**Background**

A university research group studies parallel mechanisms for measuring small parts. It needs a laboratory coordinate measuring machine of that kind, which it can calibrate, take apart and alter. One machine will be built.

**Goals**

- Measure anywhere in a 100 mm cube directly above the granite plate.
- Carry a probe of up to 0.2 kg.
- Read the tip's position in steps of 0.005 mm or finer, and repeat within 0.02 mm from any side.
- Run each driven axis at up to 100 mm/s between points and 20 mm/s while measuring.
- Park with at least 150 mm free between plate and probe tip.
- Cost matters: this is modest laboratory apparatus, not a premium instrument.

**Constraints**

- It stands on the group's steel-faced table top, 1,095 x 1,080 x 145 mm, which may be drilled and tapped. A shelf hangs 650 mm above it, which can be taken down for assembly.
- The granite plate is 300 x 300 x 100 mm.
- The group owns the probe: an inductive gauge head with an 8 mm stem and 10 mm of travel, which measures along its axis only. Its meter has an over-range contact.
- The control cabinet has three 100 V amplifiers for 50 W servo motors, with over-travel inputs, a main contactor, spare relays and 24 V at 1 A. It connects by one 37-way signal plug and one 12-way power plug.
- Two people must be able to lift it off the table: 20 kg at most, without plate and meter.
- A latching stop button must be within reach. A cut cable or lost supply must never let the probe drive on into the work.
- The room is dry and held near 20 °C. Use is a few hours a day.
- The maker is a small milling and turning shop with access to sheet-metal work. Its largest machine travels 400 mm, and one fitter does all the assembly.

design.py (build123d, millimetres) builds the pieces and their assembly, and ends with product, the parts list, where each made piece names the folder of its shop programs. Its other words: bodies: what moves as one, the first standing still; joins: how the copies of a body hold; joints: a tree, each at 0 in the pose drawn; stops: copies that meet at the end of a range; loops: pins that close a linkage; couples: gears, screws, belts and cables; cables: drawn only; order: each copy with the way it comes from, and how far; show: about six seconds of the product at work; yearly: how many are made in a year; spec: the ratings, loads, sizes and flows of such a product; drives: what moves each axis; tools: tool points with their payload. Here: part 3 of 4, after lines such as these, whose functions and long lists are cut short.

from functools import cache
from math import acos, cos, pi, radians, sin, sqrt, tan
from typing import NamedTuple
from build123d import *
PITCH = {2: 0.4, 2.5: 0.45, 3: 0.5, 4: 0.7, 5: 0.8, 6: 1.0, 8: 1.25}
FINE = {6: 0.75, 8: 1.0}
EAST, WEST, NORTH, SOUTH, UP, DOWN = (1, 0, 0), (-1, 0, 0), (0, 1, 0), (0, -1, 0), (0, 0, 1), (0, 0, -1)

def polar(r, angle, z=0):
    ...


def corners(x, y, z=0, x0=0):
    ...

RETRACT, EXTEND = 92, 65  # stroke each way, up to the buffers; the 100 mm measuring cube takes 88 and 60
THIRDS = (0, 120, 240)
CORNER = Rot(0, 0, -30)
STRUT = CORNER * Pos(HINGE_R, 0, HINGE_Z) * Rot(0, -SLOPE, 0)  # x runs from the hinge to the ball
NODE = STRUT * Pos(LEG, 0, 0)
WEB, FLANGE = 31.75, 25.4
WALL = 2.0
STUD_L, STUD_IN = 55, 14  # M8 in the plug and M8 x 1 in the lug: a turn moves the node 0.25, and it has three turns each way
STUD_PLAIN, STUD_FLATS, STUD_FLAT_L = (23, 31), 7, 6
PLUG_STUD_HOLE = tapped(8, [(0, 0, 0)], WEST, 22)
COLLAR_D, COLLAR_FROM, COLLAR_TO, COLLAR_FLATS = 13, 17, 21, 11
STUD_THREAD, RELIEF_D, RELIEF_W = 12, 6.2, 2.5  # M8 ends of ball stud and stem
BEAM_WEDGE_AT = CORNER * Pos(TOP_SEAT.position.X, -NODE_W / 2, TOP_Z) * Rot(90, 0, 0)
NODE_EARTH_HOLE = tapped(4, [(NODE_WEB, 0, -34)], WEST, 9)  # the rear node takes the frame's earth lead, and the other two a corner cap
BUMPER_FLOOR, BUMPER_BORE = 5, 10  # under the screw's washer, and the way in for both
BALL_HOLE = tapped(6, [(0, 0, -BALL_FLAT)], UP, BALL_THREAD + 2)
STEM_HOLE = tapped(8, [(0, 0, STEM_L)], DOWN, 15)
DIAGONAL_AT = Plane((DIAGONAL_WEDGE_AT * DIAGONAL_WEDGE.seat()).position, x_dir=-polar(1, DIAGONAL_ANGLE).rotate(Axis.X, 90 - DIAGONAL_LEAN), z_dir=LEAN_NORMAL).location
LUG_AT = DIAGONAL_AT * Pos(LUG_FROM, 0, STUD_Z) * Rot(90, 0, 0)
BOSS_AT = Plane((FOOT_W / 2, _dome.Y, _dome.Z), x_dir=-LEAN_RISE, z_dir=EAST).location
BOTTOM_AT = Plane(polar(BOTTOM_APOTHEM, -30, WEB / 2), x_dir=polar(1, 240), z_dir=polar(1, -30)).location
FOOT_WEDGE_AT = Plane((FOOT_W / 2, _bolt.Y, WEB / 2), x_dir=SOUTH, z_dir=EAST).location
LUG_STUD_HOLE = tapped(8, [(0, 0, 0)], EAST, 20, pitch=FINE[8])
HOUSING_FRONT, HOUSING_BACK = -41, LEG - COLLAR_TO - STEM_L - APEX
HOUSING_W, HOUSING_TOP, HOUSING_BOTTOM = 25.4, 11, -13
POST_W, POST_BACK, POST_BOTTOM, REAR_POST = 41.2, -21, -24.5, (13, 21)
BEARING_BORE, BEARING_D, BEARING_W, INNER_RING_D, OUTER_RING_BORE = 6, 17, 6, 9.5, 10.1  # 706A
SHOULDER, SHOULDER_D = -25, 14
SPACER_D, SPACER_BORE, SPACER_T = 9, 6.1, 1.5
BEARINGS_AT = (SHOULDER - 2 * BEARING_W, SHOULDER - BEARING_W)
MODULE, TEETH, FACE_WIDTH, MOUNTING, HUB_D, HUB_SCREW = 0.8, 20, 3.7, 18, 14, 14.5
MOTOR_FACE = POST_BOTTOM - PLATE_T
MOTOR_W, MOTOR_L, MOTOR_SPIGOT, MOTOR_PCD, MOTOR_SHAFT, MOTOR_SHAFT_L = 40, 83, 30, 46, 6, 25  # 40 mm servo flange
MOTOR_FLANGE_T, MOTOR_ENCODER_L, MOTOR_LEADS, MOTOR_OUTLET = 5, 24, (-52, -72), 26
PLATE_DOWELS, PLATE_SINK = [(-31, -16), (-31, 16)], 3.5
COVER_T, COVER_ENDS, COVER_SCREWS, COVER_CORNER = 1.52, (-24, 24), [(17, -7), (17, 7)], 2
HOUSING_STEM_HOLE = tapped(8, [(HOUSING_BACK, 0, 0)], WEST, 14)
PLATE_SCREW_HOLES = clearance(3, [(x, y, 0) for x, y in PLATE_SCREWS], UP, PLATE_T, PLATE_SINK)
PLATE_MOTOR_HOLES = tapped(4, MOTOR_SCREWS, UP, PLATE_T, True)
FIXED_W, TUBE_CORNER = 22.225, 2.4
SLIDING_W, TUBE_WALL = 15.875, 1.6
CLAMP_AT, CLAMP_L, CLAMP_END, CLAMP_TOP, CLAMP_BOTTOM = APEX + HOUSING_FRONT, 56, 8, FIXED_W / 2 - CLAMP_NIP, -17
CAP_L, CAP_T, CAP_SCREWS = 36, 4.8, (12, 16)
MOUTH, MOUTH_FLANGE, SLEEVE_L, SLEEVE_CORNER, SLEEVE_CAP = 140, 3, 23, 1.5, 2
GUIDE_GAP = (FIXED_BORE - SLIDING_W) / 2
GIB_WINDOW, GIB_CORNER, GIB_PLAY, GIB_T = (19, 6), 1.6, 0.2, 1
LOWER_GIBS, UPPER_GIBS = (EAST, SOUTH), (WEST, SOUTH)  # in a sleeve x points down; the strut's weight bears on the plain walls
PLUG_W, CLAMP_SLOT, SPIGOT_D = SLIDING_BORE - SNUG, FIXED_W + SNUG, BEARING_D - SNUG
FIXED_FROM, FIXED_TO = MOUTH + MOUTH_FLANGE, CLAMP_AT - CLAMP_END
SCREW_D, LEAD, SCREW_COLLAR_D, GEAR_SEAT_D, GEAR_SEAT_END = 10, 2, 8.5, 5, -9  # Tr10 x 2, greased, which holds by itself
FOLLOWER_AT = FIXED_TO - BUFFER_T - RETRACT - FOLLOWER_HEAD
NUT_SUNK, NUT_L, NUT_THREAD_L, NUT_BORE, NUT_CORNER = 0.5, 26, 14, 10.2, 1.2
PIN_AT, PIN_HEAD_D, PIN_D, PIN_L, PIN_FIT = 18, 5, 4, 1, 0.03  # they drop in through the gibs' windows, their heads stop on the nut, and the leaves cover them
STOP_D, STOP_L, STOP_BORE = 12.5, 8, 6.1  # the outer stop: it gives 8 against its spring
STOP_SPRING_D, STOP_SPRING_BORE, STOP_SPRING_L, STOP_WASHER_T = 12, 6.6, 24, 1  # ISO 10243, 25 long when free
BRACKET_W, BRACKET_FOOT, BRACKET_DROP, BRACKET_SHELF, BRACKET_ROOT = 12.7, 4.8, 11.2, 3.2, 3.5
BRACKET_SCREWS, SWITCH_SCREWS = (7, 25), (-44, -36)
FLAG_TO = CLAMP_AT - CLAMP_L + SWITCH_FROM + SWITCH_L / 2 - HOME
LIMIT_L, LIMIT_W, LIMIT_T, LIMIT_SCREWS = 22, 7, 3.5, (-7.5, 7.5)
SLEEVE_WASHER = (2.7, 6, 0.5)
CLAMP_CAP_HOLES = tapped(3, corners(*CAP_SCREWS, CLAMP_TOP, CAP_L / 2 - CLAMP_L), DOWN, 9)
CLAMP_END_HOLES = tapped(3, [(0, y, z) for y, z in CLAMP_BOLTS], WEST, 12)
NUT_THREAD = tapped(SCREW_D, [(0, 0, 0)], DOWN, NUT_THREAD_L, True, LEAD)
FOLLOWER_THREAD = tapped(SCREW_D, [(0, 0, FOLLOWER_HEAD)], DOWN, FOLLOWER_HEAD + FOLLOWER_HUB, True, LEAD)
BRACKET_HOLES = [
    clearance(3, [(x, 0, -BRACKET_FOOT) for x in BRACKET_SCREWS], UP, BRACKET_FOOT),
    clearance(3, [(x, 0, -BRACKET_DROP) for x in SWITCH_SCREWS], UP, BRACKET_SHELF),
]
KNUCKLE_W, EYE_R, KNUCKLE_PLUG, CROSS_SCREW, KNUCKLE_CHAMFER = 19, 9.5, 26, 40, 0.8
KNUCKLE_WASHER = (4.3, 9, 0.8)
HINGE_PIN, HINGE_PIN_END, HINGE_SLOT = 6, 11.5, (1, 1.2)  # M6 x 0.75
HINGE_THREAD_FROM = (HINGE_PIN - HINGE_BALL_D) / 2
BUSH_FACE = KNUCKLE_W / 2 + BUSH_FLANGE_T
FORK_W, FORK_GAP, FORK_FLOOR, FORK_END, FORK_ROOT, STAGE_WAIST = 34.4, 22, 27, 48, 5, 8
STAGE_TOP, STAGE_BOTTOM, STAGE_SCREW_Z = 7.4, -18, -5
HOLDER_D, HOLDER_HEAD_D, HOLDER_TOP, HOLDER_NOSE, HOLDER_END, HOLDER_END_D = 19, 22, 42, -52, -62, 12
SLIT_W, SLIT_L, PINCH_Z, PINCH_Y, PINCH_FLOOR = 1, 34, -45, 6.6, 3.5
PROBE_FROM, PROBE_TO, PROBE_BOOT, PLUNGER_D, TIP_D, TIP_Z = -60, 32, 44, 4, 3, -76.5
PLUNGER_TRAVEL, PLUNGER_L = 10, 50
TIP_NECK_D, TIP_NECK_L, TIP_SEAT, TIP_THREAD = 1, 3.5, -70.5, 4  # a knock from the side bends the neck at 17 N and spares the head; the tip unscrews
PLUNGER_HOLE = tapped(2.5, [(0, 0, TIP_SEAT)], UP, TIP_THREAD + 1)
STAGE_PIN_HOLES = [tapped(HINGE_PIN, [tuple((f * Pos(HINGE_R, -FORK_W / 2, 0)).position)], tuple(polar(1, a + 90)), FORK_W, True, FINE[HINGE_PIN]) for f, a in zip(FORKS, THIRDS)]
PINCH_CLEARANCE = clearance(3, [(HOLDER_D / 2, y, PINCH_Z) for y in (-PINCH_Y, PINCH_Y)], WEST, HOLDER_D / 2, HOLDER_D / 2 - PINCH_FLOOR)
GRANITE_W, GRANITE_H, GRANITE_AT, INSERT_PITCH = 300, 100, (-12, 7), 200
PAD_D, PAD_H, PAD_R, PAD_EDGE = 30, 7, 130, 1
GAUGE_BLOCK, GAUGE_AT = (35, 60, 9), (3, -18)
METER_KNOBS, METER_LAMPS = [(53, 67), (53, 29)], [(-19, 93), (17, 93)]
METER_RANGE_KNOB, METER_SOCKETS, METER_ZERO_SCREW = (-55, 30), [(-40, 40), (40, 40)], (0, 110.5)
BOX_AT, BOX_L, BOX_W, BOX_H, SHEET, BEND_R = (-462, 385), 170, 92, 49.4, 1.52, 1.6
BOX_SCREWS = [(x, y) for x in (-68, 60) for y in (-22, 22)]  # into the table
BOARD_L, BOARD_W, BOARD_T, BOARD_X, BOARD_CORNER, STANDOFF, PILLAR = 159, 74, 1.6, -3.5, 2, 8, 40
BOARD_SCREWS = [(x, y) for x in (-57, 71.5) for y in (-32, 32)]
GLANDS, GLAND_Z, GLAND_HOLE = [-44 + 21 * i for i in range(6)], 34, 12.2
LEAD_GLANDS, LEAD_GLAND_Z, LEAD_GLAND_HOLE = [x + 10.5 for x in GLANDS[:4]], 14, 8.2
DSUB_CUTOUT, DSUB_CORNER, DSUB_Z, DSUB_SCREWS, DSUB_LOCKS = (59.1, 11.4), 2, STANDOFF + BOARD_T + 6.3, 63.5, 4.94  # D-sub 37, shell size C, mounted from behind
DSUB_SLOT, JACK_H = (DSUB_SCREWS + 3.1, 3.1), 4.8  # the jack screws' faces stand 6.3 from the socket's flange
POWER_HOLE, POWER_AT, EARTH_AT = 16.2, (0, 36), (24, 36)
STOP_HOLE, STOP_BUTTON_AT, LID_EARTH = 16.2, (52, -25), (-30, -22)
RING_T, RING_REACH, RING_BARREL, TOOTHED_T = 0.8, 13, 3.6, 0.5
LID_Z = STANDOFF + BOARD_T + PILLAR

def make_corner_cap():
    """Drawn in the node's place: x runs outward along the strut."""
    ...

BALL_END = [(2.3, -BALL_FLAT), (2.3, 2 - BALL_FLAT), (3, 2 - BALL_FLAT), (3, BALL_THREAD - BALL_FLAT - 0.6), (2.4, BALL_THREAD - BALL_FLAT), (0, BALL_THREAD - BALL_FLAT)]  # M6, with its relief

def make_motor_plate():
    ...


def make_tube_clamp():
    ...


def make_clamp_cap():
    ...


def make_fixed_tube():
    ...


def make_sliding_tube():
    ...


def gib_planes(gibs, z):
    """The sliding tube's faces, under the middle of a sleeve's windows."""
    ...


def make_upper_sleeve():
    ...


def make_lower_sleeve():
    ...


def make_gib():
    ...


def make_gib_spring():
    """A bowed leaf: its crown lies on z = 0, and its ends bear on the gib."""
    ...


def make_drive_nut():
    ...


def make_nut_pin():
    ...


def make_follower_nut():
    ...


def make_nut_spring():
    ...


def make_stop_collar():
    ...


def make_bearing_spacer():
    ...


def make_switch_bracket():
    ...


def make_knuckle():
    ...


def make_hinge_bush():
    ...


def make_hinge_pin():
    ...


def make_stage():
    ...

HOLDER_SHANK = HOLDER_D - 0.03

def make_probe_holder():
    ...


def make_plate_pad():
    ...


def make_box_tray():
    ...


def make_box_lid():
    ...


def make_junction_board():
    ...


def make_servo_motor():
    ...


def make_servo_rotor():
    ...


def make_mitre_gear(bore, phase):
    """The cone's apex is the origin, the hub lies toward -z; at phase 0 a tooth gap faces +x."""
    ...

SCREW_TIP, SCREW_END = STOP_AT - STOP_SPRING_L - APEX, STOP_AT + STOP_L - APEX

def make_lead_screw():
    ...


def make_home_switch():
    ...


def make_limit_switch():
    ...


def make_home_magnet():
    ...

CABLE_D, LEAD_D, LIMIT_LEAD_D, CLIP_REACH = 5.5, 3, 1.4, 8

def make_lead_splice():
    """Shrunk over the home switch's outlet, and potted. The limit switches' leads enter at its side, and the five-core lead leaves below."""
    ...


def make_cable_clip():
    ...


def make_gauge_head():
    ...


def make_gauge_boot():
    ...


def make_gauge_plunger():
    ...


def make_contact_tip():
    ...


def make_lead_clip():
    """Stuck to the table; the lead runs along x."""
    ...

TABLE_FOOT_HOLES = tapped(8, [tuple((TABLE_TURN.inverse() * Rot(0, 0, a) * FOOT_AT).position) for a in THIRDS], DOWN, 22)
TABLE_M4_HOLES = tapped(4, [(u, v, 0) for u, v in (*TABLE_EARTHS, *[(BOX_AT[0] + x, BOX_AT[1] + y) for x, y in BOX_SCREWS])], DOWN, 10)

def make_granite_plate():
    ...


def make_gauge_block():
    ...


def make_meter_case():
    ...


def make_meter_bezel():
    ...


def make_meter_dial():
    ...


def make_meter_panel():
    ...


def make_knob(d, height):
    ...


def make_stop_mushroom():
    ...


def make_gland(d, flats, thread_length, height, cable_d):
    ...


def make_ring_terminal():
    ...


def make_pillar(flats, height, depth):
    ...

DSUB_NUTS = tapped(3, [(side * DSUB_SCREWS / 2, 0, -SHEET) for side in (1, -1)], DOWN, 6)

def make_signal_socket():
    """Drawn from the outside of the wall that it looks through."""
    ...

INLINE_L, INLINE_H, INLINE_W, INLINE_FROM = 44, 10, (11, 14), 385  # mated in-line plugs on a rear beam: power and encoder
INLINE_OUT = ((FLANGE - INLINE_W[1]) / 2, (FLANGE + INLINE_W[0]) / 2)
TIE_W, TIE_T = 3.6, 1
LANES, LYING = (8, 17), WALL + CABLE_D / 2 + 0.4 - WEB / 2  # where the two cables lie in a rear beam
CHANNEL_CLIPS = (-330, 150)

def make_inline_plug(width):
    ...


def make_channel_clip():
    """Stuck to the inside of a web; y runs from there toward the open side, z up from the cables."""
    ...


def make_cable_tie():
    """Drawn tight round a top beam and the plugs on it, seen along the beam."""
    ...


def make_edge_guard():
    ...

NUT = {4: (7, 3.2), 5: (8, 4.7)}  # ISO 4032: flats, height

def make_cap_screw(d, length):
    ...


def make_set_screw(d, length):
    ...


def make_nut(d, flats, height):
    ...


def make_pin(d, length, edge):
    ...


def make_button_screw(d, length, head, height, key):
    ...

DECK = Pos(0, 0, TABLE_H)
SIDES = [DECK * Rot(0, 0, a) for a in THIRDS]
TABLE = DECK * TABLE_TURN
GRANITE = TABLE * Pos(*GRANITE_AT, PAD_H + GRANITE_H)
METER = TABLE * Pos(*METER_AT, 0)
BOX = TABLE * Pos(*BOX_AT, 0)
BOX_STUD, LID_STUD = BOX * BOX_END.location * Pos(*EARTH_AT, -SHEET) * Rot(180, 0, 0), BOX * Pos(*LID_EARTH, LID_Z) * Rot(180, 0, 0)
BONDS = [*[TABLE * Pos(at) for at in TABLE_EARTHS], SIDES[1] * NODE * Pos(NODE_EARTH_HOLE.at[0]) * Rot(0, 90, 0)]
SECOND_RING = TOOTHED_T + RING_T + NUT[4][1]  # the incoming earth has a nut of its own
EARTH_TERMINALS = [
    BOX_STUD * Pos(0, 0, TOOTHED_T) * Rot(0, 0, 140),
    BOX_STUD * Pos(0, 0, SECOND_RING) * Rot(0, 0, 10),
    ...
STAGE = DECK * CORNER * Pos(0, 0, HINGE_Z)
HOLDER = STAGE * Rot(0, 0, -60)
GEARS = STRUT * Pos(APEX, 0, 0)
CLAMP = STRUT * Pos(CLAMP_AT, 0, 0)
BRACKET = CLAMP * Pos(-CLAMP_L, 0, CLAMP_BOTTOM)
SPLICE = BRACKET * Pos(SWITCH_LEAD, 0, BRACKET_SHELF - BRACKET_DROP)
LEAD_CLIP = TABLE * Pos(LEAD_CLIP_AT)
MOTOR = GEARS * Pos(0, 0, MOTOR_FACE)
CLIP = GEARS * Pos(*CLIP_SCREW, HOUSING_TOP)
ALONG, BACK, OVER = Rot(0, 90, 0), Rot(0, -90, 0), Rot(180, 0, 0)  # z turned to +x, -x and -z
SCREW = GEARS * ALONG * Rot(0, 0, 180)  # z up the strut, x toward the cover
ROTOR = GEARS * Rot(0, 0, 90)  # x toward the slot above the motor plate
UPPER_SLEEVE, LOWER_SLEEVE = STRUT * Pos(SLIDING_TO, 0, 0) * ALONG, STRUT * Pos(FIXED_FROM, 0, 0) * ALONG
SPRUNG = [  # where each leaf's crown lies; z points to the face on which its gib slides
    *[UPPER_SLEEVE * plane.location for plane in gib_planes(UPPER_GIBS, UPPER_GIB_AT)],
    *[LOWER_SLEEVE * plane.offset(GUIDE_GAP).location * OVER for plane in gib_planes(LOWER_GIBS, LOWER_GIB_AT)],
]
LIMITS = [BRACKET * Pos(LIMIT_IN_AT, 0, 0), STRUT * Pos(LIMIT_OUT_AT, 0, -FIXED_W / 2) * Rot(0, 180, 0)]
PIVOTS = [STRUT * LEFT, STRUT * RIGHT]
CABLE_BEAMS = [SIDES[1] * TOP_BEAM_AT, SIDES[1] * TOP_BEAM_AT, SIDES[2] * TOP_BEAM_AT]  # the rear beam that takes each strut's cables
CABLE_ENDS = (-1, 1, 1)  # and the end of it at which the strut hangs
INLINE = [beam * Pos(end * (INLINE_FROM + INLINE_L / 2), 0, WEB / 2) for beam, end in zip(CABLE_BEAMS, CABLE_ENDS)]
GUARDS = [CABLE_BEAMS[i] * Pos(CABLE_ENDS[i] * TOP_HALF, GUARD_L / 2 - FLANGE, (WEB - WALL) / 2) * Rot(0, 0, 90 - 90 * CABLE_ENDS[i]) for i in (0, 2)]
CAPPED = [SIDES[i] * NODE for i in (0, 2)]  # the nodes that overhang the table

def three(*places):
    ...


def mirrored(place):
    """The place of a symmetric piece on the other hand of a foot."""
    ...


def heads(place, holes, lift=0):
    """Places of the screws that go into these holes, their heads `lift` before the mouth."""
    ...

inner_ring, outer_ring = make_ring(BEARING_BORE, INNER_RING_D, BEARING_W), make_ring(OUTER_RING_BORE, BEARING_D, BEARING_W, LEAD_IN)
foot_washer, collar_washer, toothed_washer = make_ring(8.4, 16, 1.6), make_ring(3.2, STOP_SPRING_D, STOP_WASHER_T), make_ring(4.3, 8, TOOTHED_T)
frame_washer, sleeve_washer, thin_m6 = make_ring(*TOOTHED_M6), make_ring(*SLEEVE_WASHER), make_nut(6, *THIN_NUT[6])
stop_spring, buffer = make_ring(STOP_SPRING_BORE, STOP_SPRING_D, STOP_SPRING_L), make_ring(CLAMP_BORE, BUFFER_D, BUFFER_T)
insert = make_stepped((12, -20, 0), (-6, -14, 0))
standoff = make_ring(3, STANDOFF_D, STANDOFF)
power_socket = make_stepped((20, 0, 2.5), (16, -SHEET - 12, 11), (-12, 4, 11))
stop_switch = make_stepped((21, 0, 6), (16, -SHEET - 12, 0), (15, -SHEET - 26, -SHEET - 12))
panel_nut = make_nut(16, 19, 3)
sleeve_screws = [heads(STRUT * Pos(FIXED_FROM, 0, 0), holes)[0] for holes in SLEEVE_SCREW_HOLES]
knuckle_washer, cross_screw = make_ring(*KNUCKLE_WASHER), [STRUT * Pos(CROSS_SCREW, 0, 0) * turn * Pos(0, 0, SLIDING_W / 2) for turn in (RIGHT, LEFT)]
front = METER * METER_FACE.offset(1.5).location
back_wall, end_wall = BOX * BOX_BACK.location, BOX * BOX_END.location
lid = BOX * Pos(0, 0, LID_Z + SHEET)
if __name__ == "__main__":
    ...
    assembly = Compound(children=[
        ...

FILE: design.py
        *[p * make_cap_screw(3, 6) for p in three(*[GEARS * Pos(x, y, HOUSING_TOP + COVER_T) for x, y in COVER_SCREWS])],  # Cover screw
        *[p * make_cable_clip() for p in three(CLIP)],  # Cable clip
        *[p * make_cap_screw(3, 6) for p in three(CLIP * Pos(0, 0, 2))],  # Clip screw
        *[p * make_pin(3, 12, 0.3) for p in three(*[GEARS * Pos(x, y, POST_BOTTOM - 6) for x, y in PLATE_DOWELS])],  # Plate dowel
        *[p * make_motor_plate() for p in three(MOTOR)],  # Motor plate
        *[p * make_cap_screw(3, 12) for p in three(*heads(MOTOR, PLATE_SCREW_HOLES, -PLATE_SINK))],  # Plate screw
        *[p * make_servo_motor() for p in three(MOTOR)],  # Servo motor
        *[p * make_cap_screw(4, 12) for p in three(*heads(MOTOR, PLATE_MOTOR_HOLES, MOTOR_FLANGE_T))],  # Motor screw
        *[p * make_servo_rotor() for p in three(ROTOR * Pos(0, 0, MOTOR_FACE))],  # Servo rotor
        *[p * make_mitre_gear(MOTOR_SHAFT, 0) for p in three(ROTOR)],  # Motor gear
        *[p * make_set_screw(3, 4) for p in three(ROTOR * Pos(MOTOR_SHAFT / 2 + 3.5, 0, -HUB_SCREW) * ALONG)],  # Motor gear screw
        *[p * make_lead_screw() for p in three(SCREW)],  # Lead screw
        *[p * make_mitre_gear(GEAR_SEAT_D, 0.5) for p in three(SCREW)],  # Screw gear
        *[p * make_set_screw(3, 4) for p in three(SCREW * Pos(GEAR_SEAT_D / 2 + 3.5, 0, -HUB_SCREW) * ALONG)],  # Screw gear screw
        *[p * inner_ring for p in three(*[SCREW * Pos(0, 0, z) for z in BEARINGS_AT])],  # Bearing inner ring
        *[p * outer_ring for p in three(*[SCREW * Pos(0, 0, z) for z in BEARINGS_AT])],  # Bearing outer ring
        *[p * make_bearing_spacer() for p in three(SCREW * Pos(0, 0, SHOULDER))],  # Bearing spacer
        *[p * thin_m6 for p in three(SCREW * Pos(0, 0, SHOULDER + SPACER_T))],  # Bearing nut
        *[p * make_stop_collar() for p in three(SCREW * Pos(0, 0, SCREW_END - STOP_L))],  # Stop collar
        *[p * stop_spring for p in three(SCREW * Pos(0, 0, SCREW_TIP))],  # Stop spring
        *[p * collar_washer for p in three(SCREW * Pos(0, 0, SCREW_TIP) * OVER)],  # Collar washer
        *[p * make_cap_screw(3, 8) for p in three(SCREW * Pos(0, 0, SCREW_TIP - STOP_WASHER_T) * OVER)],  # Collar screw
        *[p * make_tube_clamp() for p in three(CLAMP)],  # Tube clamp
        *[p * buffer for p in three(CLAMP * Pos(-CLAMP_END, 0, 0) * BACK)],  # Inner buffer
        *[p * make_cap_screw(3, 30) for p in three(*heads(CLAMP, CLAMP_END_HOLES, POST_BACK - HOUSING_FRONT))],  # Clamp bolt
        *[p * make_clamp_cap() for p in three(CLAMP * Pos(CAP_L / 2 - CLAMP_L, 0, FIXED_W / 2))],  # Clamp cap
        *[p * make_cap_screw(3, 12) for p in three(*heads(CLAMP, CLAMP_CAP_HOLES, FIXED_W / 2 + CAP_T - CLAMP_TOP))],  # Cap screw
        *[p * make_fixed_tube() for p in three(STRUT * Pos(FIXED_FROM, 0, 0))],  # Fixed tube
        *[p * make_lower_sleeve() for p in three(LOWER_SLEEVE)],  # Lower sleeve
        *[p * sleeve_washer for p in three(*sleeve_screws)],  # Sleeve washer
        *[p * Pos(0, 0, SLEEVE_WASHER[2]) * make_button_screw(2.5, 3, 4.7, 1.4, 1.5) for p in three(*sleeve_screws)],  # Sleeve screw
        *[p * make_switch_bracket() for p in three(BRACKET)],  # Switch bracket
        *[p * make_cap_screw(3, 10) for p in three(*heads(BRACKET, BRACKET_HOLES[0]))],  # Bracket screw
        *[p * make_home_switch() for p in three(BRACKET * Pos(0, 0, BRACKET_SHELF - BRACKET_DROP))],  # Home switch
        *[p * make_cap_screw(3, 8) for p in three(*heads(BRACKET, BRACKET_HOLES[1]))],  # Switch screw
        *[p * make_lead_splice() for p in three(SPLICE)],  # Lead splice
        *[p * make_limit_switch() for p in three(*LIMITS)],  # Limit switch
        *[p * make_cap_screw(2, 8) for p in three(*[LIMITS[0] * Pos(x, 0, LIMIT_T) for x in LIMIT_SCREWS])],  # Inner limit screw
        *[p * make_sliding_tube() for p in three(STRUT)],  # Sliding tube
        *[p * make_drive_nut() for p in three(UPPER_SLEEVE * Pos(0, 0, -NUT_SUNK))],  # Drive nut
        *[p * make_nut_pin() for p in three(*[UPPER_SLEEVE * plane.offset((PLUG_W - SLIDING_W) / 2).location for plane in gib_planes(UPPER_GIBS, -PIN_AT)])],  # Nut pin
        *[p * make_upper_sleeve() for p in three(UPPER_SLEEVE)],  # Upper sleeve
        *[p * make_nut_spring() for p in three(UPPER_SLEEVE * Pos(0, 0, SLEEVE_CAP))],  # Nut spring
        *[p * make_follower_nut() for p in three(STRUT * Pos(FOLLOWER_AT, 0, 0) * ALONG)],  # Follower nut
        *[p * make_gib_spring() for p in three(*SPRUNG)],  # Gib spring
        *[p * Pos(0, 0, GUIDE_GAP - GIB_T) * make_gib() for p in three(*SPRUNG)],  # Gib
        *[p * make_home_magnet() for p in three(STRUT * Pos(FLAG_TO, 0, -SLIDING_W / 2))],  # Home magnet
        *[p * make_knuckle() for p in three(STRUT)],  # Knuckle
        *[p * knuckle_washer for p in three(*cross_screw)],  # Knuckle washer
        *[p * make_cap_screw(4, 25) for p in three(cross_screw[0] * Pos(0, 0, KNUCKLE_WASHER[2]))],  # Knuckle screw
        *[p * make_nut(4, *NUT[4]) for p in three(cross_screw[1] * Pos(0, 0, KNUCKLE_WASHER[2]))],  # Knuckle nut

        *[p * Pos(0, 0, KNUCKLE_W / 2) * make_hinge_bush() for p in three(*PIVOTS)],  # Hinge bush
        STAGE * make_stage(),  # Stage-1
        *[p * Pos(0, 0, BUSH_FACE) * make_hinge_pin() for p in three(*PIVOTS)],  # Hinge pin
        *[p * Pos(0, 0, FORK_W / 2) * thin_m6 for p in three(*PIVOTS)],  # Pin lock nut
        HOLDER * make_probe_holder(),  # Probe holder-1
        HOLDER * Pos(HOLDER_SHANK / 2 + 10, 0, STAGE_SCREW_Z) * ALONG * make_set_screw(4, 10),  # Holder screw-1
        *[p * make_cap_screw(3, 8) for p in heads(HOLDER, PINCH_CLEARANCE, PINCH_FLOOR - HOLDER_D / 2)],  # Pinch screw
        STAGE * make_gauge_head(),  # Gauge head-1
        STAGE * make_gauge_boot(),  # Gauge boot-1
        STAGE * make_gauge_plunger(),  # Gauge plunger-1
        STAGE * make_contact_tip(),  # Contact tip-1
        LEAD_CLIP * make_lead_clip(),  # Lead clip-1
        *[TABLE * Pos(*GRANITE_AT, 0) * Pos(polar(PAD_R, a + 90)) * make_plate_pad() for a in THIRDS],  # Plate pad
        GRANITE * make_granite_plate(),  # Granite plate-1
        *[GRANITE * Pos(p) * insert for p in corners(INSERT_PITCH / 2, INSERT_PITCH / 2)],  # Granite insert
        TABLE * Pos(*GAUGE_AT, PAD_H + GRANITE_H) * make_gauge_block(),  # Gauge block-1
        METER * make_meter_case(),  # Meter case-1
        METER * make_meter_bezel(),  # Meter bezel-1
        METER * make_meter_dial(),  # Meter dial-1
        METER * make_meter_panel(),  # Meter panel-1
        front * Pos(METER_RANGE_KNOB) * make_knob(19, 14),  # Meter range knob-1
        *[front * Pos(p) * make_knob(13, 14) for p in METER_KNOBS],  # Meter zero knob
        *[front * Pos(p) * make_knob(8, 3) for p in METER_LAMPS],  # Meter lamp
        BOX * make_box_tray(),  # Box tray-1
        *[BOX * Pos(*p, SHEET) * make_cap_screw(4, 8) for p in BOX_SCREWS],  # Box screw
        *[BOX * Pos(p) * standoff for p in BOARD_SCREWS],  # Board standoff
        BOX * Pos(0, 0, STANDOFF) * make_junction_board(),  # Junction board-1
        end_wall * Pos(0, DSUB_Z) * make_signal_socket(),  # Signal socket-1
        *[end_wall * Pos(x, DSUB_Z) * make_pillar(5, JACK_H, 3.5) for x, _, _ in DSUB_NUTS.at],  # Jack screw
        *[BOX * Pos(*p, STANDOFF + BOARD_T) * make_pillar(5.5, PILLAR, 8) for p in BOARD_SCREWS],  # Lid pillar
        *[back_wall * Pos(-x, GLAND_Z) * make_gland(12, 15, 8, 22, CABLE_D) for x in GLANDS],  # Gland
        *[back_wall * Pos(-x, GLAND_Z, -SHEET) * OVER * make_nut(12, 15, 4) for x in GLANDS],  # Gland nut
        *[back_wall * Pos(-x, LEAD_GLAND_Z) * make_gland(8, 11, 6, 15, LEAD_D) for x in LEAD_GLANDS],  # Lead gland
        *[back_wall * Pos(-x, LEAD_GLAND_Z, -SHEET) * OVER * make_nut(8, 11, 2.8) for x in LEAD_GLANDS],  # Lead gland nut
        end_wall * Pos(POWER_AT) * power_socket,  # Power socket-1
        end_wall * Pos(*POWER_AT, -SHEET) * OVER * panel_nut,  # Panel nut-1
        end_wall * Pos(*EARTH_AT, RING_T) * make_cap_screw(4, 12),  # Earth screw-1
        *[p * make_cap_screw(4, 8) for p in (lid * Pos(LID_EARTH), *[bond * Pos(0, 0, TOOTHED_T + RING_T) for bond in BONDS])],  # Bonding screw
        *[p * make_ring_terminal() for p in EARTH_TERMINALS],  # Earth terminal
        *[p * toothed_washer for p in (BOX_STUD, BOX_STUD * Pos(0, 0, SECOND_RING + RING_T), LID_STUD, *BONDS)],  # Earth washer
        *[p * Pos(0, 0, TOOTHED_T + RING_T) * make_nut(4, *NUT[4]) for p in (BOX_STUD, BOX_STUD * Pos(0, 0, SECOND_RING), LID_STUD)],  # Earth nut
        BOX * Pos(0, 0, LID_Z) * make_box_lid(),  # Box lid-1
        *[lid * Pos(p) * make_cap_screw(3, 8) for p in BOARD_SCREWS],  # Lid screw
        lid * Pos(STOP_BUTTON_AT) * stop_switch,  # Stop switch-1
        lid * Pos(STOP_BUTTON_AT) * make_stop_mushroom(),  # Stop mushroom-1
        lid * Pos(*STOP_BUTTON_AT, -SHEET) * OVER * panel_nut,  # Panel nut-2
        *[p * Pos(0, -INLINE_OUT[0], 0) * make_inline_plug(INLINE_W[0]) for p in INLINE],  # Motor plug
        *[p * Pos(0, -INLINE_OUT[1], 0) * make_inline_plug(INLINE_W[1]) for p in INLINE],  # Encoder plug
        *[p * Pos(TIE_W, -FLANGE / 2, 0) * make_cable_tie() for p in INLINE],  # Cable tie
        *[CABLE_BEAMS[i] * Pos(CABLE_ENDS[i] * x, -WALL, LYING) * Rot(0, 0, 180) * make_channel_clip() for i in (0, 2) for x in CHANNEL_CLIPS],  # Channel clip
        *[p * make_edge_guard() for p in GUARDS],  # Edge guard
        *[p * make_corner_cap() for p in CAPPED],  # Corner cap
        *[p * knuckle_washer for node in CAPPED for p in heads(node, NODE_EARTH_HOLE, BUMPER_FLOOR)],  # Corner washer
        *[p * make_cap_screw(4, 12) for node in CAPPED for p in heads(node, NODE_EARTH_HOLE, BUMPER_FLOOR + KNUCKLE_WASHER[2])],  # Corner screw
    ])


# ================================================================ product
LEGS = (1, 2, 3)


def made(name, material="aluminium 6061-T6", finish="aluminium", **more):
    return {name: {"folder": name.lower().replace(" ", "_"), "material": material, "finish": finish, **more}}


def bought(what, *names, **more):
    return {name: {"bought": what, **more} for name in names}


def thread(male, d, start, end, pitch=None):
    return {"male": male, "d": d, "pitch": pitch or PITCH[d], "from": list(start), "to": list(end)}


def threads_of(holes):
    return [thread(False, holes.d, p, Vector(p) + Vector(holes.way) * holes.depth, holes.pitch) for p in holes.at]


def of(leg, *names):
    """The copies of these pieces that belong to one leg; (name, n) where a leg has n of them."""
    kinds = [name if isinstance(name, tuple) else (name, 1) for name in names]
    return [f"{name}-{(leg - 1) * n + i + 1}" for name, n in kinds for i in range(n)]


def first(name, count):
    return [f"{name}-{i + 1}" for i in range(count)]


def point(place, *at):
    return [round(v, 4) for v in (place * Pos(*at)).position]


def way(place, direction):
    return [round(v, 7) for v in (place * Pos(direction)).position - place.position]


def put(copies, place, direction, travel):
    return {"put": [copies] if isinstance(copies, str) else copies, "from": way(place, direction), "travel": travel}


def start(copy):
    return {"put": [copy] if isinstance(copy, str) else copy}


def hands(leg):
    """The two hands of a foot: each one's number among the six, and what carries a right-hand place over to it."""
    side = SIDES[leg - 1]
    return [(2 * leg - 1, lambda place: side * place), (2 * leg, lambda place: side * mirrored(place))]


def node_hands(leg):
    """The same for the two cheeks of a node."""
    return [hands(leg)[0], hands(leg % 3 + 1)[1]]


def foot_steps(leg):
    side = SIDES[leg - 1]
    steps = [start(f"Foot block-{leg}"), put(f"Foot dowel-{leg}", side, EAST, 60)]
    for n, hand in hands(leg):
        steps += [
            put(f"Pivot boss-{n}", hand(BOSS_AT), UP, 10),
            put(of(n, ("Boss screw", 3)), hand(BOSS_AT), UP, 35),
            put(f"Foot lug-{n}", hand(LUG_AT), WEST, 40),
            put(f"Lug bolt-{n}", hand(LUG_AT), DOWN, 25),
        ]
    for n, hand in hands(leg):
        steps += [put(f"Foot wedge-{n}", hand(FOOT_WEDGE_AT), UP, 60), put(f"Foot wedge screw-{n}", hand(FOOT_WEDGE_AT), UP, 60)]
    return [{"group": f"foot {leg}", "steps": steps}, put(f"@foot {leg}", side, UP, 30), put(f"Foot washer-{leg}", side, UP, 60), put(f"Foot bolt-{leg}", side, UP, 100)]


def bottom_steps(leg):
    """The bottom beams go on when the truss stands true and the lug bolts are tight."""
    beam = SIDES[leg - 1] * BOTTOM_AT
    return [put(f"Bottom beam-{leg}", beam, UP, 400), put(of(leg, ("Bottom beam bolt", 2)), beam, UP, 50)]


def top_steps(leg):
    return [put(copies, SIDES[leg - 1], SOUTH, travel) for copies, travel in ((f"Top beam-{leg}", 60), (of(leg, ("Top beam washer", 2)), 30), (of(leg, ("Top beam bolt", 2)), 30))]


def diagonal_steps(leg):
    steps = []
    for n, hand in hands(leg):
        steps += [{"group": f"stud {n}", "steps": [start(f"Adjusting stud-{n}"), put(f"Fine stud nut-{n}", hand(LUG_AT), EAST, 25)]}]
        steps += [put(copy, hand(LUG_AT), WEST, 50) for copy in [f"@stud {n}", f"Stud nut-{n}", f"Diagonal plug-{n}"]]
        steps += [
            put(f"Diagonal-{n}", hand(LUG_AT), WEST, 80),
            put(of(n, ("Plug bolt", 2)), hand(LUG_AT), UP, 45),
            put(of(n, ("Plug nut", 2)), hand(LUG_AT), DOWN, 15),
        ]
    return steps


def node_steps(leg):
    node = SIDES[leg - 1] * NODE
    steps = [start(f"Top node-{leg}"), put(of(leg, ("Node dowel", 2)), node, NORTH, 50)]
    for n, hand in node_hands(leg):
        steps += [put(of(n, "Beam wedge", "Diagonal wedge"), hand(BEAM_WEDGE_AT), UP, 15), put(of(n, ("Node wedge screw", 2)), hand(BEAM_WEDGE_AT), UP, 50)]
    ball = {"group": f"ball {leg}", "steps": [start(f"Ball-{leg}"), put(f"Ball stud-{leg}", node, WEST, 15)]}
    steps += [put(copy, node, WEST, 70) for copy in (f"Thrust cup-{leg}", f"@ball {leg}", f"Ball seat-{leg}", f"Retainer-{leg}", of(leg, ("Retainer screw", 4)))]
    steps += [put(copy, node, EAST, 70) for copy in of(leg, "Socket spring", "Socket adjuster", "Adjuster nut")]
    bolts = [put(copy, hand(DIAGONAL_AT), UP, 40) for n, hand in node_hands(leg) for copy in of(n, "Diagonal washer", "Diagonal bolt")]
    return [ball, {"group": f"node {leg}", "steps": steps}, {"put": [f"@node {leg}"], "path": [way(SIDES[leg - 1] * CORNER, (-90, 0, 0)), [0, 0, 100]]}, *bolts]


def strut_steps(leg):
    strut = SIDES[leg - 1] * STRUT
    step = lambda direction, travel, *names: put(of(leg, *names), strut, direction, travel)
    inner, outer, cross_washers = (of(leg, (name, 2)) for name in ("Bearing inner ring", "Bearing outer ring", "Knuckle washer"))
    pins, bushes, washers, sleeve_screws, limits = (of(leg, (name, 2)) for name in ("Nut pin", "Hinge bush", "Sleeve washer", "Sleeve screw", "Limit switch"))
    gibs, leaves, sprung = of(leg, ("Gib", 4)), of(leg, ("Gib spring", 4)), [SIDES[leg - 1] * place for place in SPRUNG]
    screw = [
        start(f"Lead screw-{leg}"),
        put([inner[0], outer[0]], strut, EAST, 35), put([inner[1], outer[1]], strut, EAST, 30), step(EAST, 25, "Bearing spacer"), step(EAST, 20, "Bearing nut"),
    ]
    guide = [start(f"Lower sleeve-{leg}"), *[put(copies[i], sprung[i], DOWN, 10) for i in (2, 3) for copies in (gibs, leaves)]]
    motor = [start(of(leg, "Servo motor", "Servo rotor")), step(UP, 20, "Motor gear"), step(NORTH, 25, "Motor gear screw")]
    knuckle = [start(f"Knuckle-{leg}"), put(bushes[0], strut, NORTH, 15), put(bushes[1], strut, SOUTH, 15)]
    steps = [
        start(f"Gear housing-{leg}"), step(DOWN, 15, ("Plate dowel", 2)),
        put(f"@screw {leg}", strut, WEST, 45),
        {"put": of(leg, "Screw gear"), "path": [way(strut, (12, 0, 0)), way(strut, (0, 0, 30))]}, step(UP, 25, "Screw gear screw"),
        step(WEST, 260, "Tube clamp"), step(EAST, 35, ("Clamp bolt", 4)), step(WEST, 250, "Inner buffer"),
        *[step(WEST, 150, name) for name in ("Follower nut", "Nut spring", "Upper sleeve", "Drive nut")],
        *[step(WEST, 45, name) for name in ("Stop collar", "Stop spring", "Collar washer", "Collar screw")],
        step(WEST, 140, "Sliding tube"), *[put(copies[i], sprung[i], UP, 10) for i in (0, 1) for copies in (pins, leaves, gibs)], step(DOWN, 15, "Home magnet"),
        step(WEST, 440, "Fixed tube"), step(UP, 20, "Clamp cap"), step(UP, 20, ("Cap screw", 4)),
        put(f"@guide {leg}", strut, WEST, 150), *[put(copies[i], strut, side, 15) for i, side in enumerate((UP, NORTH)) for copies in (washers, sleeve_screws)],
        put(limits[1], strut, DOWN, 15),
        put(f"@knuckle {leg}", strut, WEST, 35), put(cross_washers[0], strut, SOUTH, 15), step(SOUTH, 40, "Knuckle screw"), put(cross_washers[1], strut, NORTH, 15), step(NORTH, 20, "Knuckle nut"),
        step(DOWN, 20, "Motor plate"), step(DOWN, 20, ("Plate screw", 4)),
        put(f"@motor {leg}", strut, DOWN, 40), step(DOWN, 100, ("Motor screw", 4)),
        step(UP, 15, "Gear cover"), step(UP, 15, ("Cover screw", 2)), step(UP, 15, "Cable clip"), step(UP, 15, "Clip screw"),
        put(f"@switch {leg}", strut, DOWN, 30), step(DOWN, 30, ("Bracket screw", 2)), step(DOWN, 15, "Lead splice"),
        step(EAST, 20, "Stem"),
    ]
    switch = [start(f"Switch bracket-{leg}"), step(UP, 20, "Home switch"), step(DOWN, 15, ("Switch screw", 2)), put(limits[0], strut, UP, 15), step(UP, 15, ("Inner limit screw", 2))]
    groups = {"screw": screw, "guide": guide, "motor": motor, "knuckle": knuckle, "switch": switch, "strut": steps}
    return [
        *[{"group": f"{name} {leg}", "steps": inside} for name, inside in groups.items()],
        {"put": [f"@strut {leg}"], "path": [way(strut, (-15, 0, 0)), way(strut, (0, 0, 500))]},
    ]


def stage_steps():
    steps = [
        start("Stage-1"), put("Probe holder-1", STAGE, UP, 80), put("Holder screw-1", HOLDER, EAST, 50),
        put(["Gauge head-1", "Gauge boot-1", "Gauge plunger-1"], STAGE, UP, 130), put(first("Pinch screw", 2), HOLDER, EAST, 20), put("Contact tip-1", STAGE, DOWN, 10),
    ]
    pins = [put(copy, place, UP, 15) for n, place in enumerate(three(*PIVOTS), 1) for copy in of(n, "Hinge pin", "Pin lock nut")]
    return [{"group": "stage", "steps": steps}, put("@stage", STAGE, UP, 450), *pins]


METER_PARTS = ["Meter case-1", "Meter bezel-1", "Meter dial-1", "Meter panel-1", "Meter range knob-1", *first("Meter zero knob", 2), *first("Meter lamp", 2)]


def table_steps():
    board = [start("Junction board-1"), put("Signal socket-1", BOX, UP, 15)]
    stud = ("Earth washer-1", "Earth terminal-1", "Earth nut-1", "Earth terminal-2", "Earth washer-2", "Earth nut-2")
    tray = [start("Box tray-1"), put(first("Board standoff", 4), BOX, DOWN, 15), put(first("Lead gland", 4), BOX, NORTH, 15), put(first("Lead gland nut", 4), BOX, SOUTH, 7)]
    box = [
        put("@tray", TABLE, NORTH, 300), put(first("Box screw", 4), BOX, UP, 60),
        {"put": ["@board"], "path": [way(BOX, (7, 0, 0)), [0, 0, 60]]}, put(first("Jack screw", 2), BOX, WEST, 15),
        put(first("Gland", 6), BOX, NORTH, 15), put(first("Gland nut", 6), BOX, SOUTH, 7),
        put("Power socket-1", BOX, WEST, 20), put("Panel nut-1", BOX, EAST, 15),
        put("Earth terminal-4", BOX, WEST, 15), put("Earth screw-1", BOX, WEST, 20), *[put(copy, BOX, EAST, 12) for copy in stud],
        put(first("Lid pillar", 4), BOX, UP, 60),
    ]
    return [
        put(first("Plate pad", 3), TABLE, UP, 550), put(["Granite plate-1", *first("Granite insert", 4)], TABLE, UP, 550), put("Gauge block-1", TABLE, UP, 450),
        put(METER_PARTS, TABLE, EAST, 300), {"group": "board", "steps": board}, {"group": "tray", "steps": tray}, *box,
        *[put(copy, bond, UP, 20) for i, bond in enumerate(BONDS) for copy in (f"Earth washer-{4 + i}", f"Earth terminal-{5 + i}", f"Bonding screw-{2 + i}")],
    ]


def wiring_steps():
    """Clips, plugs and ties go on with the cables, then the corner caps, and the box is closed last."""
    lid = [
        start("Box lid-1"), put(["Stop switch-1", "Stop mushroom-1"], BOX, UP, 35), put("Panel nut-2", BOX, DOWN, 35),
        put("Bonding screw-1", BOX, UP, 15), *[put(copy, BOX, DOWN, 12) for copy in ("Earth washer-3", "Earth terminal-3", "Earth nut-3")],
    ]
    return [
        *[put(of(n, ("Channel clip", 2)), SIDES[n], SOUTH, 40) for n in (1, 2)],
        *[put(f"Edge guard-{n}", place, EAST, 7) for n, place in enumerate(GUARDS, 1)],
        put("Lead clip-1", TABLE, UP, 30), put(first("Motor plug", 3), DECK, UP, 30), put(first("Encoder plug", 3), DECK, UP, 30), {"put": first("Cable tie", 3), "in_place": "tied"},
        *[put(f"{name}-{n}", node, EAST, 80) for n, node in enumerate(CAPPED, 1) for name in ("Corner cap", "Corner washer", "Corner screw")],
        {"group": "lid", "steps": lid}, put("@lid", BOX, UP, 40), put(first("Lid screw", 4), BOX, UP, 15),
    ]


MOTOR_NAME = "AC servo motor 50 W 100 V, 0.159 Nm, 3000 rpm, 40 mm flange, with 2000-count encoder"
METER_NAME = "electric micrometer amplifier with needle dial and a contact that opens at over-range, 24 V 3 W"
TABLE_NAME = "steel-faced honeycomb table top 1095 x 1080 x 145, tapped"
GRANITE_NAME = "granite surface plate 300 x 300 x 100 with four M6 inserts"
PROBE_NAME = "long-stroke inductive gauge head, 8 mm stem, measures +-1 mm, 10 mm of travel, spring return"
BEARING_NAME = "angular contact ball bearing 706A 6 x 17 x 6, of a matched DB pair with light preload, greased"
STOP_NAME = "emergency stop switch 16 mm, latching, 2 NC, 24 V 3 A"
BLACK_STEEL = {"finish": "blackened steel"}


def gear_thread(bore):
    return [thread(False, 3, (HUB_D / 2, 0, -HUB_SCREW), (bore / 2, 0, -HUB_SCREW))]


pieces = {
    **{k: v for name in ("Top beam", "Bottom beam", "Diagonal", "Fixed tube", "Sliding tube") for k, v in made(name, "aluminium 6063-T6", "anodised aluminium").items()},
    **{k: v for name in ("Top node", "Beam wedge", "Diagonal wedge", "Foot wedge", "Foot block", "Pivot boss", "Retainer", "Motor plate", "Tube clamp", "Clamp cap", "Switch bracket", "Knuckle", "Probe holder", "Plate pad") for k, v in made(name).items()},
    **made("Stage", finish="#1c1e2a anodised", threads=[t for holes in STAGE_PIN_HOLES for t in threads_of(holes)]),
    **made("Foot lug", threads=threads_of(LUG_STUD_HOLE)),
    **made("Diagonal plug", threads=threads_of(PLUG_STUD_HOLE)),
    **made("Adjusting stud", "stainless steel 303", "stainless steel", threads=[thread(True, 8, (0, 0, 0), (0, 0, STUD_PLAIN[0])), thread(True, 8, (0, 0, STUD_PLAIN[1]), (0, 0, STUD_L), FINE[8])]),
    **made("Hinge pin", "stainless steel 420", "stainless steel", threads=[thread(True, HINGE_PIN, (0, 0, HINGE_THREAD_FROM), (0, 0, HINGE_PIN_END), FINE[HINGE_PIN])]),
    **made("Gear housing", threads=threads_of(HOUSING_STEM_HOLE)),
    **{k: v for name in ("Gear cover", "Box tray", "Box lid") for k, v in made(name, "aluminium 5052-H32").items()},
    **made("Ball stud", "stainless steel 303", "stainless steel", threads=[
        thread(True, 8, (0, 0, -COLLAR_TO - RELIEF_W), (0, 0, -COLLAR_TO - STUD_THREAD)),
        thread(True, 6, (0, 0, BALL_END[1][1]), (0, 0, BALL_END[-1][1])),
    ]),
    **made("Stem", "stainless steel 303", "polished stainless steel", threads=[thread(True, 8, (0, 0, -RELIEF_W), (0, 0, -STUD_THREAD)), *threads_of(STEM_HOLE)]),
    **{k: v for name in ("Bearing spacer", "Nut pin") for k, v in made(name, "stainless steel 303", "stainless steel").items()},
    **{k: v for name in ("Ball seat", "Thrust cup", "Upper sleeve", "Lower sleeve", "Gib", "Stop collar") for k, v in made(name, "acetal (POM)", "white plastic").items()},
    **{k: v for name in ("Socket spring", "Nut spring") for k, v in made(name, "spring steel", "steel").items()},
    **made("Gib spring", "stainless spring steel 301", "stainless steel", flexible=True),
    **made("Drive nut", "phosphor bronze", "bronze", threads=threads_of(NUT_THREAD)),  # the nuts' Tr10 x 2 threads are drawn plain
    **made("Follower nut", "acetal (POM)", "white plastic", threads=threads_of(FOLLOWER_THREAD)),
    **made("Hinge bush", "phosphor bronze", "bronze"),
    **made("Junction board", "FR4", "green"),
    **made("Corner cap", "rubber NBR", "black rubber"),
    **bought(MOTOR_NAME, "Servo motor", finish="black paint", material="aluminium", grams=330),
    **bought(MOTOR_NAME, "Servo rotor", finish="steel", material="steel", grams=70),
    **bought("hardened and lapped stainless ball 25.4, grade 25, tapped M6", "Ball", finish="chrome", material="stainless steel", grams=63, threads=threads_of(BALL_HOLE)),
    **bought("mitre gear, module 0.8, 20 teeth, bore 6, tapped hub", "Motor gear", finish="brass", material="brass", grams=11, threads=gear_thread(MOTOR_SHAFT)),
    **bought("mitre gear, module 0.8, 20 teeth, bore 5, tapped hub", "Screw gear", finish="brass", material="brass", grams=12, threads=gear_thread(GEAR_SEAT_D)),
    **bought("rolled lead screw Tr10 x 2 x 278 with machined ends", "Lead screw", finish="steel", material="steel", grams=122, threads=[
        thread(True, SCREW_D, (0, 0, SCREW_END), (0, 0, BEARINGS_AT[0] - 2.5), LEAD),
        thread(True, 6, (0, 0, SHOULDER), (0, 0, -MOUNTING), FINE[6]),
        thread(False, 3, (0, 0, SCREW_TIP), (0, 0, SCREW_TIP + 9)),
    ]),
    **bought(BEARING_NAME, "Bearing inner ring", finish="steel", material="steel", grams=2),
    **bought(BEARING_NAME, "Bearing outer ring", finish="steel", material="steel", grams=4),
    **bought("die spring ISO 10243 medium, 12.5 x 6.3, free length 25, 30 N/mm", "Stop spring", finish="blue paint", material="spring steel", grams=7),
    **bought("rubber buffer ring NBR 70, 12 x 18 x 6", "Inner buffer", finish="black rubber", material="rubber NBR", grams=1),
    **bought("neodymium bar magnet 40 x 6 x 1, poles on its faces", "Home magnet", finish="nickel", material="steel", grams=2),
    **bought("flat Hall limit switch 24 V 5 mA, NPN to 50 mA, normally closed, with lead", "Limit switch", finish="grey plastic", material="PBT", grams=2),
    **bought("Hall proximity switch 24 V 10 mA, NPN to 50 mA, normally closed, with lead and two M3 brass inserts", "Home switch", finish="grey plastic", material="PBT", grams=8, threads=[thread(False, 3, (x, 0, 0), (x, 0, 6.5)) for x in SWITCH_SCREWS]),
    **bought("nylon P-clip for 5.5 mm cable", "Cable clip", finish="white plastic", material="PA6", grams=0.5),
    **bought(PROBE_NAME, "Gauge head", finish="stainless steel", material="stainless steel", grams=22),
    **bought(PROBE_NAME, "Gauge boot", finish="grey rubber", material="rubber NBR", grams=0.3),
    **bought(PROBE_NAME, "Gauge plunger", finish="chrome", material="steel", grams=4, threads=threads_of(PLUNGER_HOLE)),
    **bought("contact tip M2.5, 3 mm ball on a 1 mm neck", "Contact tip", finish="chrome", material="stainless steel", grams=0.5, threads=[thread(True, 2.5, (0, 0, TIP_SEAT), (0, 0, TIP_SEAT + TIP_THREAD))]),
    **bought("self-adhesive cable clamp 13 x 13, for a 3 mm lead", "Lead clip", finish="black plastic", material="PA6", grams=0.3),
    **bought("potted splice sleeve 8 x 14 with five soldered joints, 24 V", "Lead splice", finish="grey plastic", material="TPE", grams=0.7),
    **bought(TABLE_NAME, "Table top", finish="#3c423c paint", material="steel", grams=140000, threads=threads_of(TABLE_FOOT_HOLES) + threads_of(TABLE_M4_HOLES)),  # its stand is left out
    **bought(TABLE_NAME, "Table plug", finish="stainless steel", material="stainless steel", grams=1.5),
    **bought(GRANITE_NAME, "Granite plate", finish="#14161a paint", material="granite", grams=26000),
    **bought(GRANITE_NAME, "Granite insert", finish="stainless steel", material="stainless steel", grams=14),
    **bought("ground steel setting block 60 x 35 x 9, black oxide", "Gauge block", finish="blackened steel", material="steel", grams=148, prop=True),
    **bought(METER_NAME, "Meter case", finish="#9c2a18 paint", material="steel", grams=2000),
    **bought(METER_NAME, "Meter bezel", finish="black plastic", material="ABS", grams=250),
    **bought(METER_NAME, "Meter dial", finish="white paint", material="aluminium", grams=30),
    **bought(METER_NAME, "Meter panel", finish="#dcdce4 paint", material="aluminium", grams=60),
    **bought(METER_NAME, "Meter range knob", "Meter zero knob", finish="aluminium", material="aluminium", grams=6),
    **bought(METER_NAME, "Meter lamp", finish="black plastic", material="PC", grams=1),
    **bought(STOP_NAME, "Stop switch", finish="black plastic", material="PA6", grams=18, threads=[thread(True, 16, (0, 0, 0), (0, 0, -SHEET - 12), 1)]),
    **bought(STOP_NAME, "Stop mushroom", finish="#b01810 plastic", material="PC", grams=6),
    **bought("panel socket M16, 12 pins, 150 V 3 A", "Power socket", finish="nickel", material="brass", grams=18, threads=[thread(True, 16, (0, 0, 0), (0, 0, -SHEET - 12), 1)]),
    **bought("panel nut M16 x 1", "Panel nut", finish="nickel", material="brass", grams=3, threads=[thread(False, 16, (0, 0, 0), (0, 0, 3), 1)]),
    **bought("gland lock nut M12 x 1.5", "Gland nut", finish="black plastic", material="PA6", grams=1, threads=[thread(False, 12, (0, 0, 0), (0, 0, 4), 1.5)]),
    **bought("cable gland M8 x 1.25 for 2.5 to 3.5 mm", "Lead gland", finish="nickel", material="brass", grams=6, threads=[thread(True, 8, (0, 0, 0), (0, 0, -6))]),
    **bought("gland lock nut M8 x 1.25", "Lead gland nut", finish="nickel", material="brass", grams=1, threads=[thread(False, 8, (0, 0, 0), (0, 0, 2.8))]),
    **bought("crimp ring terminal M4, 0.5 to 1.5 mm2", "Earth terminal", finish="tin", material="copper", grams=0.6),
    **bought("hex spacer M3 x 40, male-female", "Lid pillar", finish="nickel", material="brass", grams=8, threads=[thread(True, 3, (0, 0, 0), (0, 0, -6)), thread(False, 3, (0, 0, PILLAR), (0, 0, PILLAR - 8))]),
    **bought("D-sub jack screw M3 x 6, post 4.8 high", "Jack screw", finish="nickel", material="brass", grams=1.2, threads=[thread(True, 3, (0, 0, 0), (0, 0, -6))]),
    **bought("D-sub socket, 37 pins, right angle, with board locks", "Signal socket", finish="black plastic", material="PBT", grams=18, threads=threads_of(DSUB_NUTS)),
    **bought("in-line plug and receptacle, 4 poles, keyed and latched, 250 V 5 A", "Motor plug", finish="white plastic", material="PA6", grams=5),
    **bought("in-line plug and receptacle, 8 poles, keyed and latched", "Encoder plug", finish="white plastic", material="PA6", grams=6),
    **bought("self-adhesive cable clip 19 x 19, for two 5.5 mm cables", "Channel clip", finish="white plastic", material="PA6", grams=1),
    **bought("cable tie 3.6 x 200", "Cable tie", finish="white plastic", material="PA6", grams=0.7, flexible=True),
    **bought("toothed lock washer DIN 6797 M4", "Earth washer", finish="zinc steel", material="steel", grams=0.1),  # its teeth are not drawn
    **bought("toothed lock washer DIN 6797 M6", "Diagonal washer", "Top beam washer", finish="zinc steel", material="steel", grams=0.3),
    **bought("penny washer 3.2 x 12 x 1", "Collar washer", finish="zinc steel", material="steel", grams=0.8),
    **bought("push-on edge guard clip for 2 mm sheet, 22 long", "Edge guard", finish="black plastic", material="PA6", grams=0.3),
    **bought("GLAND M12", "Gland", finish="black plastic"),
    **bought("STANDOFF M3x8", "Board standoff"),
    **bought("ground dowel pin 5 m6, 60 over all", "Foot dowel", finish="steel", material="steel", grams=9),
    **bought("ISO2338 5x50", "Node dowel"),
    **bought("ISO2338 3x12", "Plate dowel"),
    **bought("ISO7089 M8", "Foot washer"),
    **bought("ISO7089 M4", "Knuckle washer", "Corner washer"),
    **bought("ISO7089 M2.5", "Sleeve washer"),
    **bought("ISO4035 M8", "Stud nut", "Adjuster nut"),
    **bought("ISO4035 M8x1", "Fine stud nut"),
    **bought("ISO4035 M6x0.75", "Bearing nut", "Pin lock nut"),
    **bought("ISO4032 M5", "Plug nut"),
    **bought("ISO4032 M4", "Knuckle nut", "Earth nut"),
    **bought("ISO4026 M8x16", "Socket adjuster", **BLACK_STEEL),
    **bought("ISO4026 M4x10", "Holder screw", **BLACK_STEEL),
    **bought("ISO4026 M3x4", "Motor gear screw", "Screw gear screw", **BLACK_STEEL),
    **bought("ISO7380 M2.5x3", "Sleeve screw", finish="stainless steel"),
    **bought("ISO4762 M8x50", "Foot bolt", **BLACK_STEEL),
    **bought("ISO4762 M6x20", "Foot wedge screw", "Node wedge screw", **BLACK_STEEL),
    **bought("ISO4762 M6x16", "Bottom beam bolt", "Top beam bolt", "Diagonal bolt", **BLACK_STEEL),
    **bought("ISO4762 M5x40", "Plug bolt", **BLACK_STEEL),
    **bought("ISO4017 M5x20", "Lug bolt"),  # an open spanner reaches it from the side, with the bottom beam in place
    **bought("ISO4762 M4x25", "Knuckle screw", **BLACK_STEEL),
    **bought("ISO4762 M4x12", "Boss screw", "Motor screw", "Corner screw", **BLACK_STEEL),
    **bought("ISO4762 M4x12", "Earth screw", finish="zinc steel"),
    **bought("ISO4762 M4x8", "Bonding screw", "Box screw", finish="zinc steel"),
    **bought("ISO4762 M3x30", "Clamp bolt"),
    **bought("ISO4762 M3x12", "Plate screw", "Cap screw"),
    **bought("ISO4762 M3x10", "Retainer screw"),
    **bought("ISO4762 M3x10", "Bracket screw", finish="stainless steel"),
    **bought("ISO4762 M3x8", "Collar screw", "Pinch screw", "Lid screw"),
    **bought("ISO4762 M3x8", "Switch screw", finish="stainless steel"),
    **bought("ISO4762 M3x6", "Cover screw", "Clip screw", finish="stainless steel"),
    **bought("ISO4762 M2x8", "Inner limit screw"),
}

bodies = {"frame": ["Table top-1"]}
joins, joints, couples, stops, drives, loops = [], [], [], [], [], []
for leg, side in zip(LEGS, SIDES):
    strut, slider, screw, rotor, slide = (f"{name} {leg}" for name in ("strut", "slider", "screw", "rotor", "slide"))
    bodies[strut] = of(
        leg, "Ball", "Ball stud", "Stem", "Gear housing", "Gear cover", ("Cover screw", 2), "Cable clip", "Clip screw", ("Plate dowel", 2), "Motor plate", ("Plate screw", 4),
        "Servo motor", ("Motor screw", 4), ("Bearing outer ring", 2), "Tube clamp", "Inner buffer", ("Clamp bolt", 4), "Clamp cap", ("Cap screw", 4), "Fixed tube",
        "Lower sleeve", ("Sleeve washer", 2), ("Sleeve screw", 2), "Switch bracket", ("Bracket screw", 2), "Home switch", ("Switch screw", 2),
        "Lead splice", ("Limit switch", 2), ("Inner limit screw", 2),
    )
    bodies[slider] = of(leg, "Sliding tube", "Drive nut", "Home magnet", "Upper sleeve", ("Nut pin", 2), "Nut spring", "Follower nut", "Knuckle", ("Knuckle washer", 2), "Knuckle screw", "Knuckle nut", ("Hinge bush", 2))
    for copies in (of(leg, ("Gib", 4)), of(leg, ("Gib spring", 4))):
        bodies[slider] += copies[:2]
        bodies[strut] += copies[2:]
    bodies[screw] = of(leg, "Lead screw", "Screw gear", "Screw gear screw", ("Bearing inner ring", 2), "Bearing spacer", "Bearing nut", "Stop collar", "Stop spring", "Collar washer", "Collar screw")
    bodies[rotor] = of(leg, "Servo rotor", "Motor gear", "Motor gear screw")
    for pins, into in ((("Plate dowel", 2), "Gear housing"), ("Ball seat", "Top node"), (("Hinge bush", 2), "Knuckle")):
        joins += [[copy, f"{into}-{leg}", "press"] for copy in of(leg, pins)]
    joins += [[*of(leg, "Home magnet", "Sliding tube"), "glue"], [*of(leg, "Inner buffer", "Tube clamp"), "glue"], [*of(leg, "Clamp cap", "Fixed tube"), "clamp"]]
    joins += [[f"Limit switch-{2 * leg}", f"Fixed tube-{leg}", "glue"], [*of(leg, "Lead splice", "Home switch"), "glue"]]
    locked = [
        ("Ball stud", "Ball"), ("Ball stud", "Stem"), ("Stem", "Gear housing"), ("Bearing nut", "Lead screw"), ("Collar screw", "Lead screw"), ("Motor gear screw", "Motor gear"),
        ("Screw gear screw", "Screw gear"), (("Motor screw", 4), "Motor plate"), (("Sleeve screw", 2), "Fixed tube"), ("Knuckle nut", "Knuckle screw"),
    ]
    joins += [[copy, f"{into}-{leg}", "glue"] for threaded, into in locked for copy in of(leg, threaded)]
    up = way(side * STRUT, EAST)
    # the slide's range is that of one strut between its buffers; the home switches let only one strut at a time go in further than HOME
    joints += [
        {"name": f"ball {leg}", "type": "ball", "on": "frame", "moves": strut, "at": point(side * NODE, 0, 0, 0), "axis": up, "range": [-25, 25]},
        {"name": slide, "type": "slide", "on": strut, "moves": slider, "at": point(side * STRUT, MOUTH, 0, 0), "axis": way(side * STRUT, WEST), "range": [-RETRACT, EXTEND]},
        {"name": screw, "type": "hinge", "on": strut, "moves": screw, "at": point(side * GEARS, SHOULDER - BEARING_W, 0, 0), "axis": up},
        {"name": rotor, "type": "hinge", "on": strut, "moves": rotor, "at": point(side * MOTOR, 0, 0, 0), "axis": way(side * STRUT, UP)},
    ]
    couples += [
        *[{"follows": screw, "drive": slide, "ratio": 360 / LEAD, "between": of(leg, "Lead screw", nut)} for nut in ("Drive nut", "Follower nut")],
        {"follows": rotor, "drive": screw, "ratio": -1, "between": of(leg, "Motor gear", "Screw gear")},
    ]
    stops += [{"joint": slide, "at": -RETRACT, "between": of(leg, "Follower nut", "Inner buffer")}, {"joint": slide, "at": EXTEND, "between": of(leg, "Drive nut", "Stop collar")}]
    # The motor gives 0.159 N m at up to 3000 rpm, and its amplifier is held to 0.36. The gears pass 95%; the two nuts' preload and the gibs drag 0.06 N m;
    # the screw, at a friction of 0.17, asks 1.12 N mm a newton. The motor's full 0.48 N m is kept for backing off a buffer.
    # The motor's encoder alone gives the strut's length, and calibration maps the screw's lead. Measuring runs keep to 20 mm/s, at which the drag is under 4 W.
    drives.append({"joint": slide, "by": of(leg, "Servo motor", "Servo rotor"), "rated": 80, "peak": 250, "speed": 100, "brake": False})
    hinge = {"at": point(side * STRUT, 0, 0, 0), "axis": way(side * STRUT, NORTH)}
    if leg == 1:
        joints.append({"name": "stage hinge", "type": "hinge", "on": slider, "moves": "stage", "range": [-30, 30], **hinge})
    else:
        loops += [{"between": [slider, "stage"], **hinge, "at": point(side * STRUT, 0, y, 0)} for y in (-KNUCKLE_W / 2, KNUCKLE_W / 2)]
bodies["stage"] = ["Stage-1", *first("Hinge pin", 6), *first("Pin lock nut", 6), "Probe holder-1", "Holder screw-1", *first("Pinch screw", 2), "Gauge head-1", "Gauge boot-1"]

bodies["plunger"] = ["Gauge plunger-1", "Contact tip-1"]
# the work pushes the plunger in, and the meter reads zero at 1 and over-range from 2; the gauge head's own spring, which returns it, is not drawn
joints.append({"name": "plunger", "type": "slide", "on": "stage", "moves": "plunger", "at": point(STAGE, 0, 0, PROBE_FROM), "axis": list(UP), "range": [0, PLUNGER_TRAVEL], "holds_by": "load"})
stops += [{"joint": "plunger", "at": end, "between": ["Gauge plunger-1", "Gauge head-1"]} for end in (0, PLUNGER_TRAVEL)]
joins += [
    ["Gauge head-1", "Probe holder-1", "clamp"],
    ["Lead clip-1", "Table top-1", "glue"],
    ["Signal socket-1", "Junction board-1", "solder"],
    *[[f"Cable tie-{leg}", copy, "tie"] for leg in LEGS for copy in (f"Motor plug-{leg}", f"Encoder plug-{leg}", f"Top beam-{max(leg, 2)}")],
    *[[copy, f"Top beam-{2 + i // 2}", "glue"] for i, copy in enumerate(first("Channel clip", 4))],
    *[[copy, "Box tray-1", "press"] for copy in first("Board standoff", 4)],
    *[[f"Edge guard-{n}", f"Top beam-{n + 1}", "clamp"] for n in (1, 2)],
    *[[copy, "Table top-1", "rests"] for copy in (*first("Plate pad", 3), "Meter case-1")],
    *[["Granite plate-1", copy, "rests"] for copy in first("Plate pad", 3)],
    *[[copy, "Granite plate-1", "glue"] for copy in first("Granite insert", 4)],
    ["Gauge block-1", "Granite plate-1", "rests"],
]

EARTH = "#58a028 plastic"


def cable(d, finish, *runs):
    """A cable through runs of (body, place, points in that place). It curves evenly from point to point, and stays level where it lies."""
    spots = [(body, (place * Pos(p)).position) for body, place, points in runs for p in points]
    spans = [b - a for (_, a), (_, b) in zip(spots, spots[1:])]
    through = []
    for (body, at), before, after in zip(spots, [spans[0], *spans], [*spans, spans[-1]]):
        along = before / before.length**2 + after / after.length**2
        along = Vector(along.X, along.Y, along.Z if min(abs(before.Z), abs(after.Z)) > 0.01 else 0).normalized()
        through.append([body, [round(v, 2) for v in at], [round(v, 4) + 0.0 for v in along]])
    return {"d": d, "finish": finish, "through": through}


def into_box(x, z, *inside):
    """From behind the box in through its back wall."""
    return "frame", BOX, [(x, BOX_W / 2 + 28, z), (x, BOX_W / 2 + 20, z), (x, BOX_W / 2 - 6, z), (x, BOX_W / 2 - 10, z), *inside]


def at_beam(leg, *points):
    """Points on a strut's rear beam: toward the strut's node, outward from the web, and up from the middle."""
    return "frame", CABLE_BEAMS[leg - 1], [(CABLE_ENDS[leg - 1] * along, -out, up) for along, out, up in points]
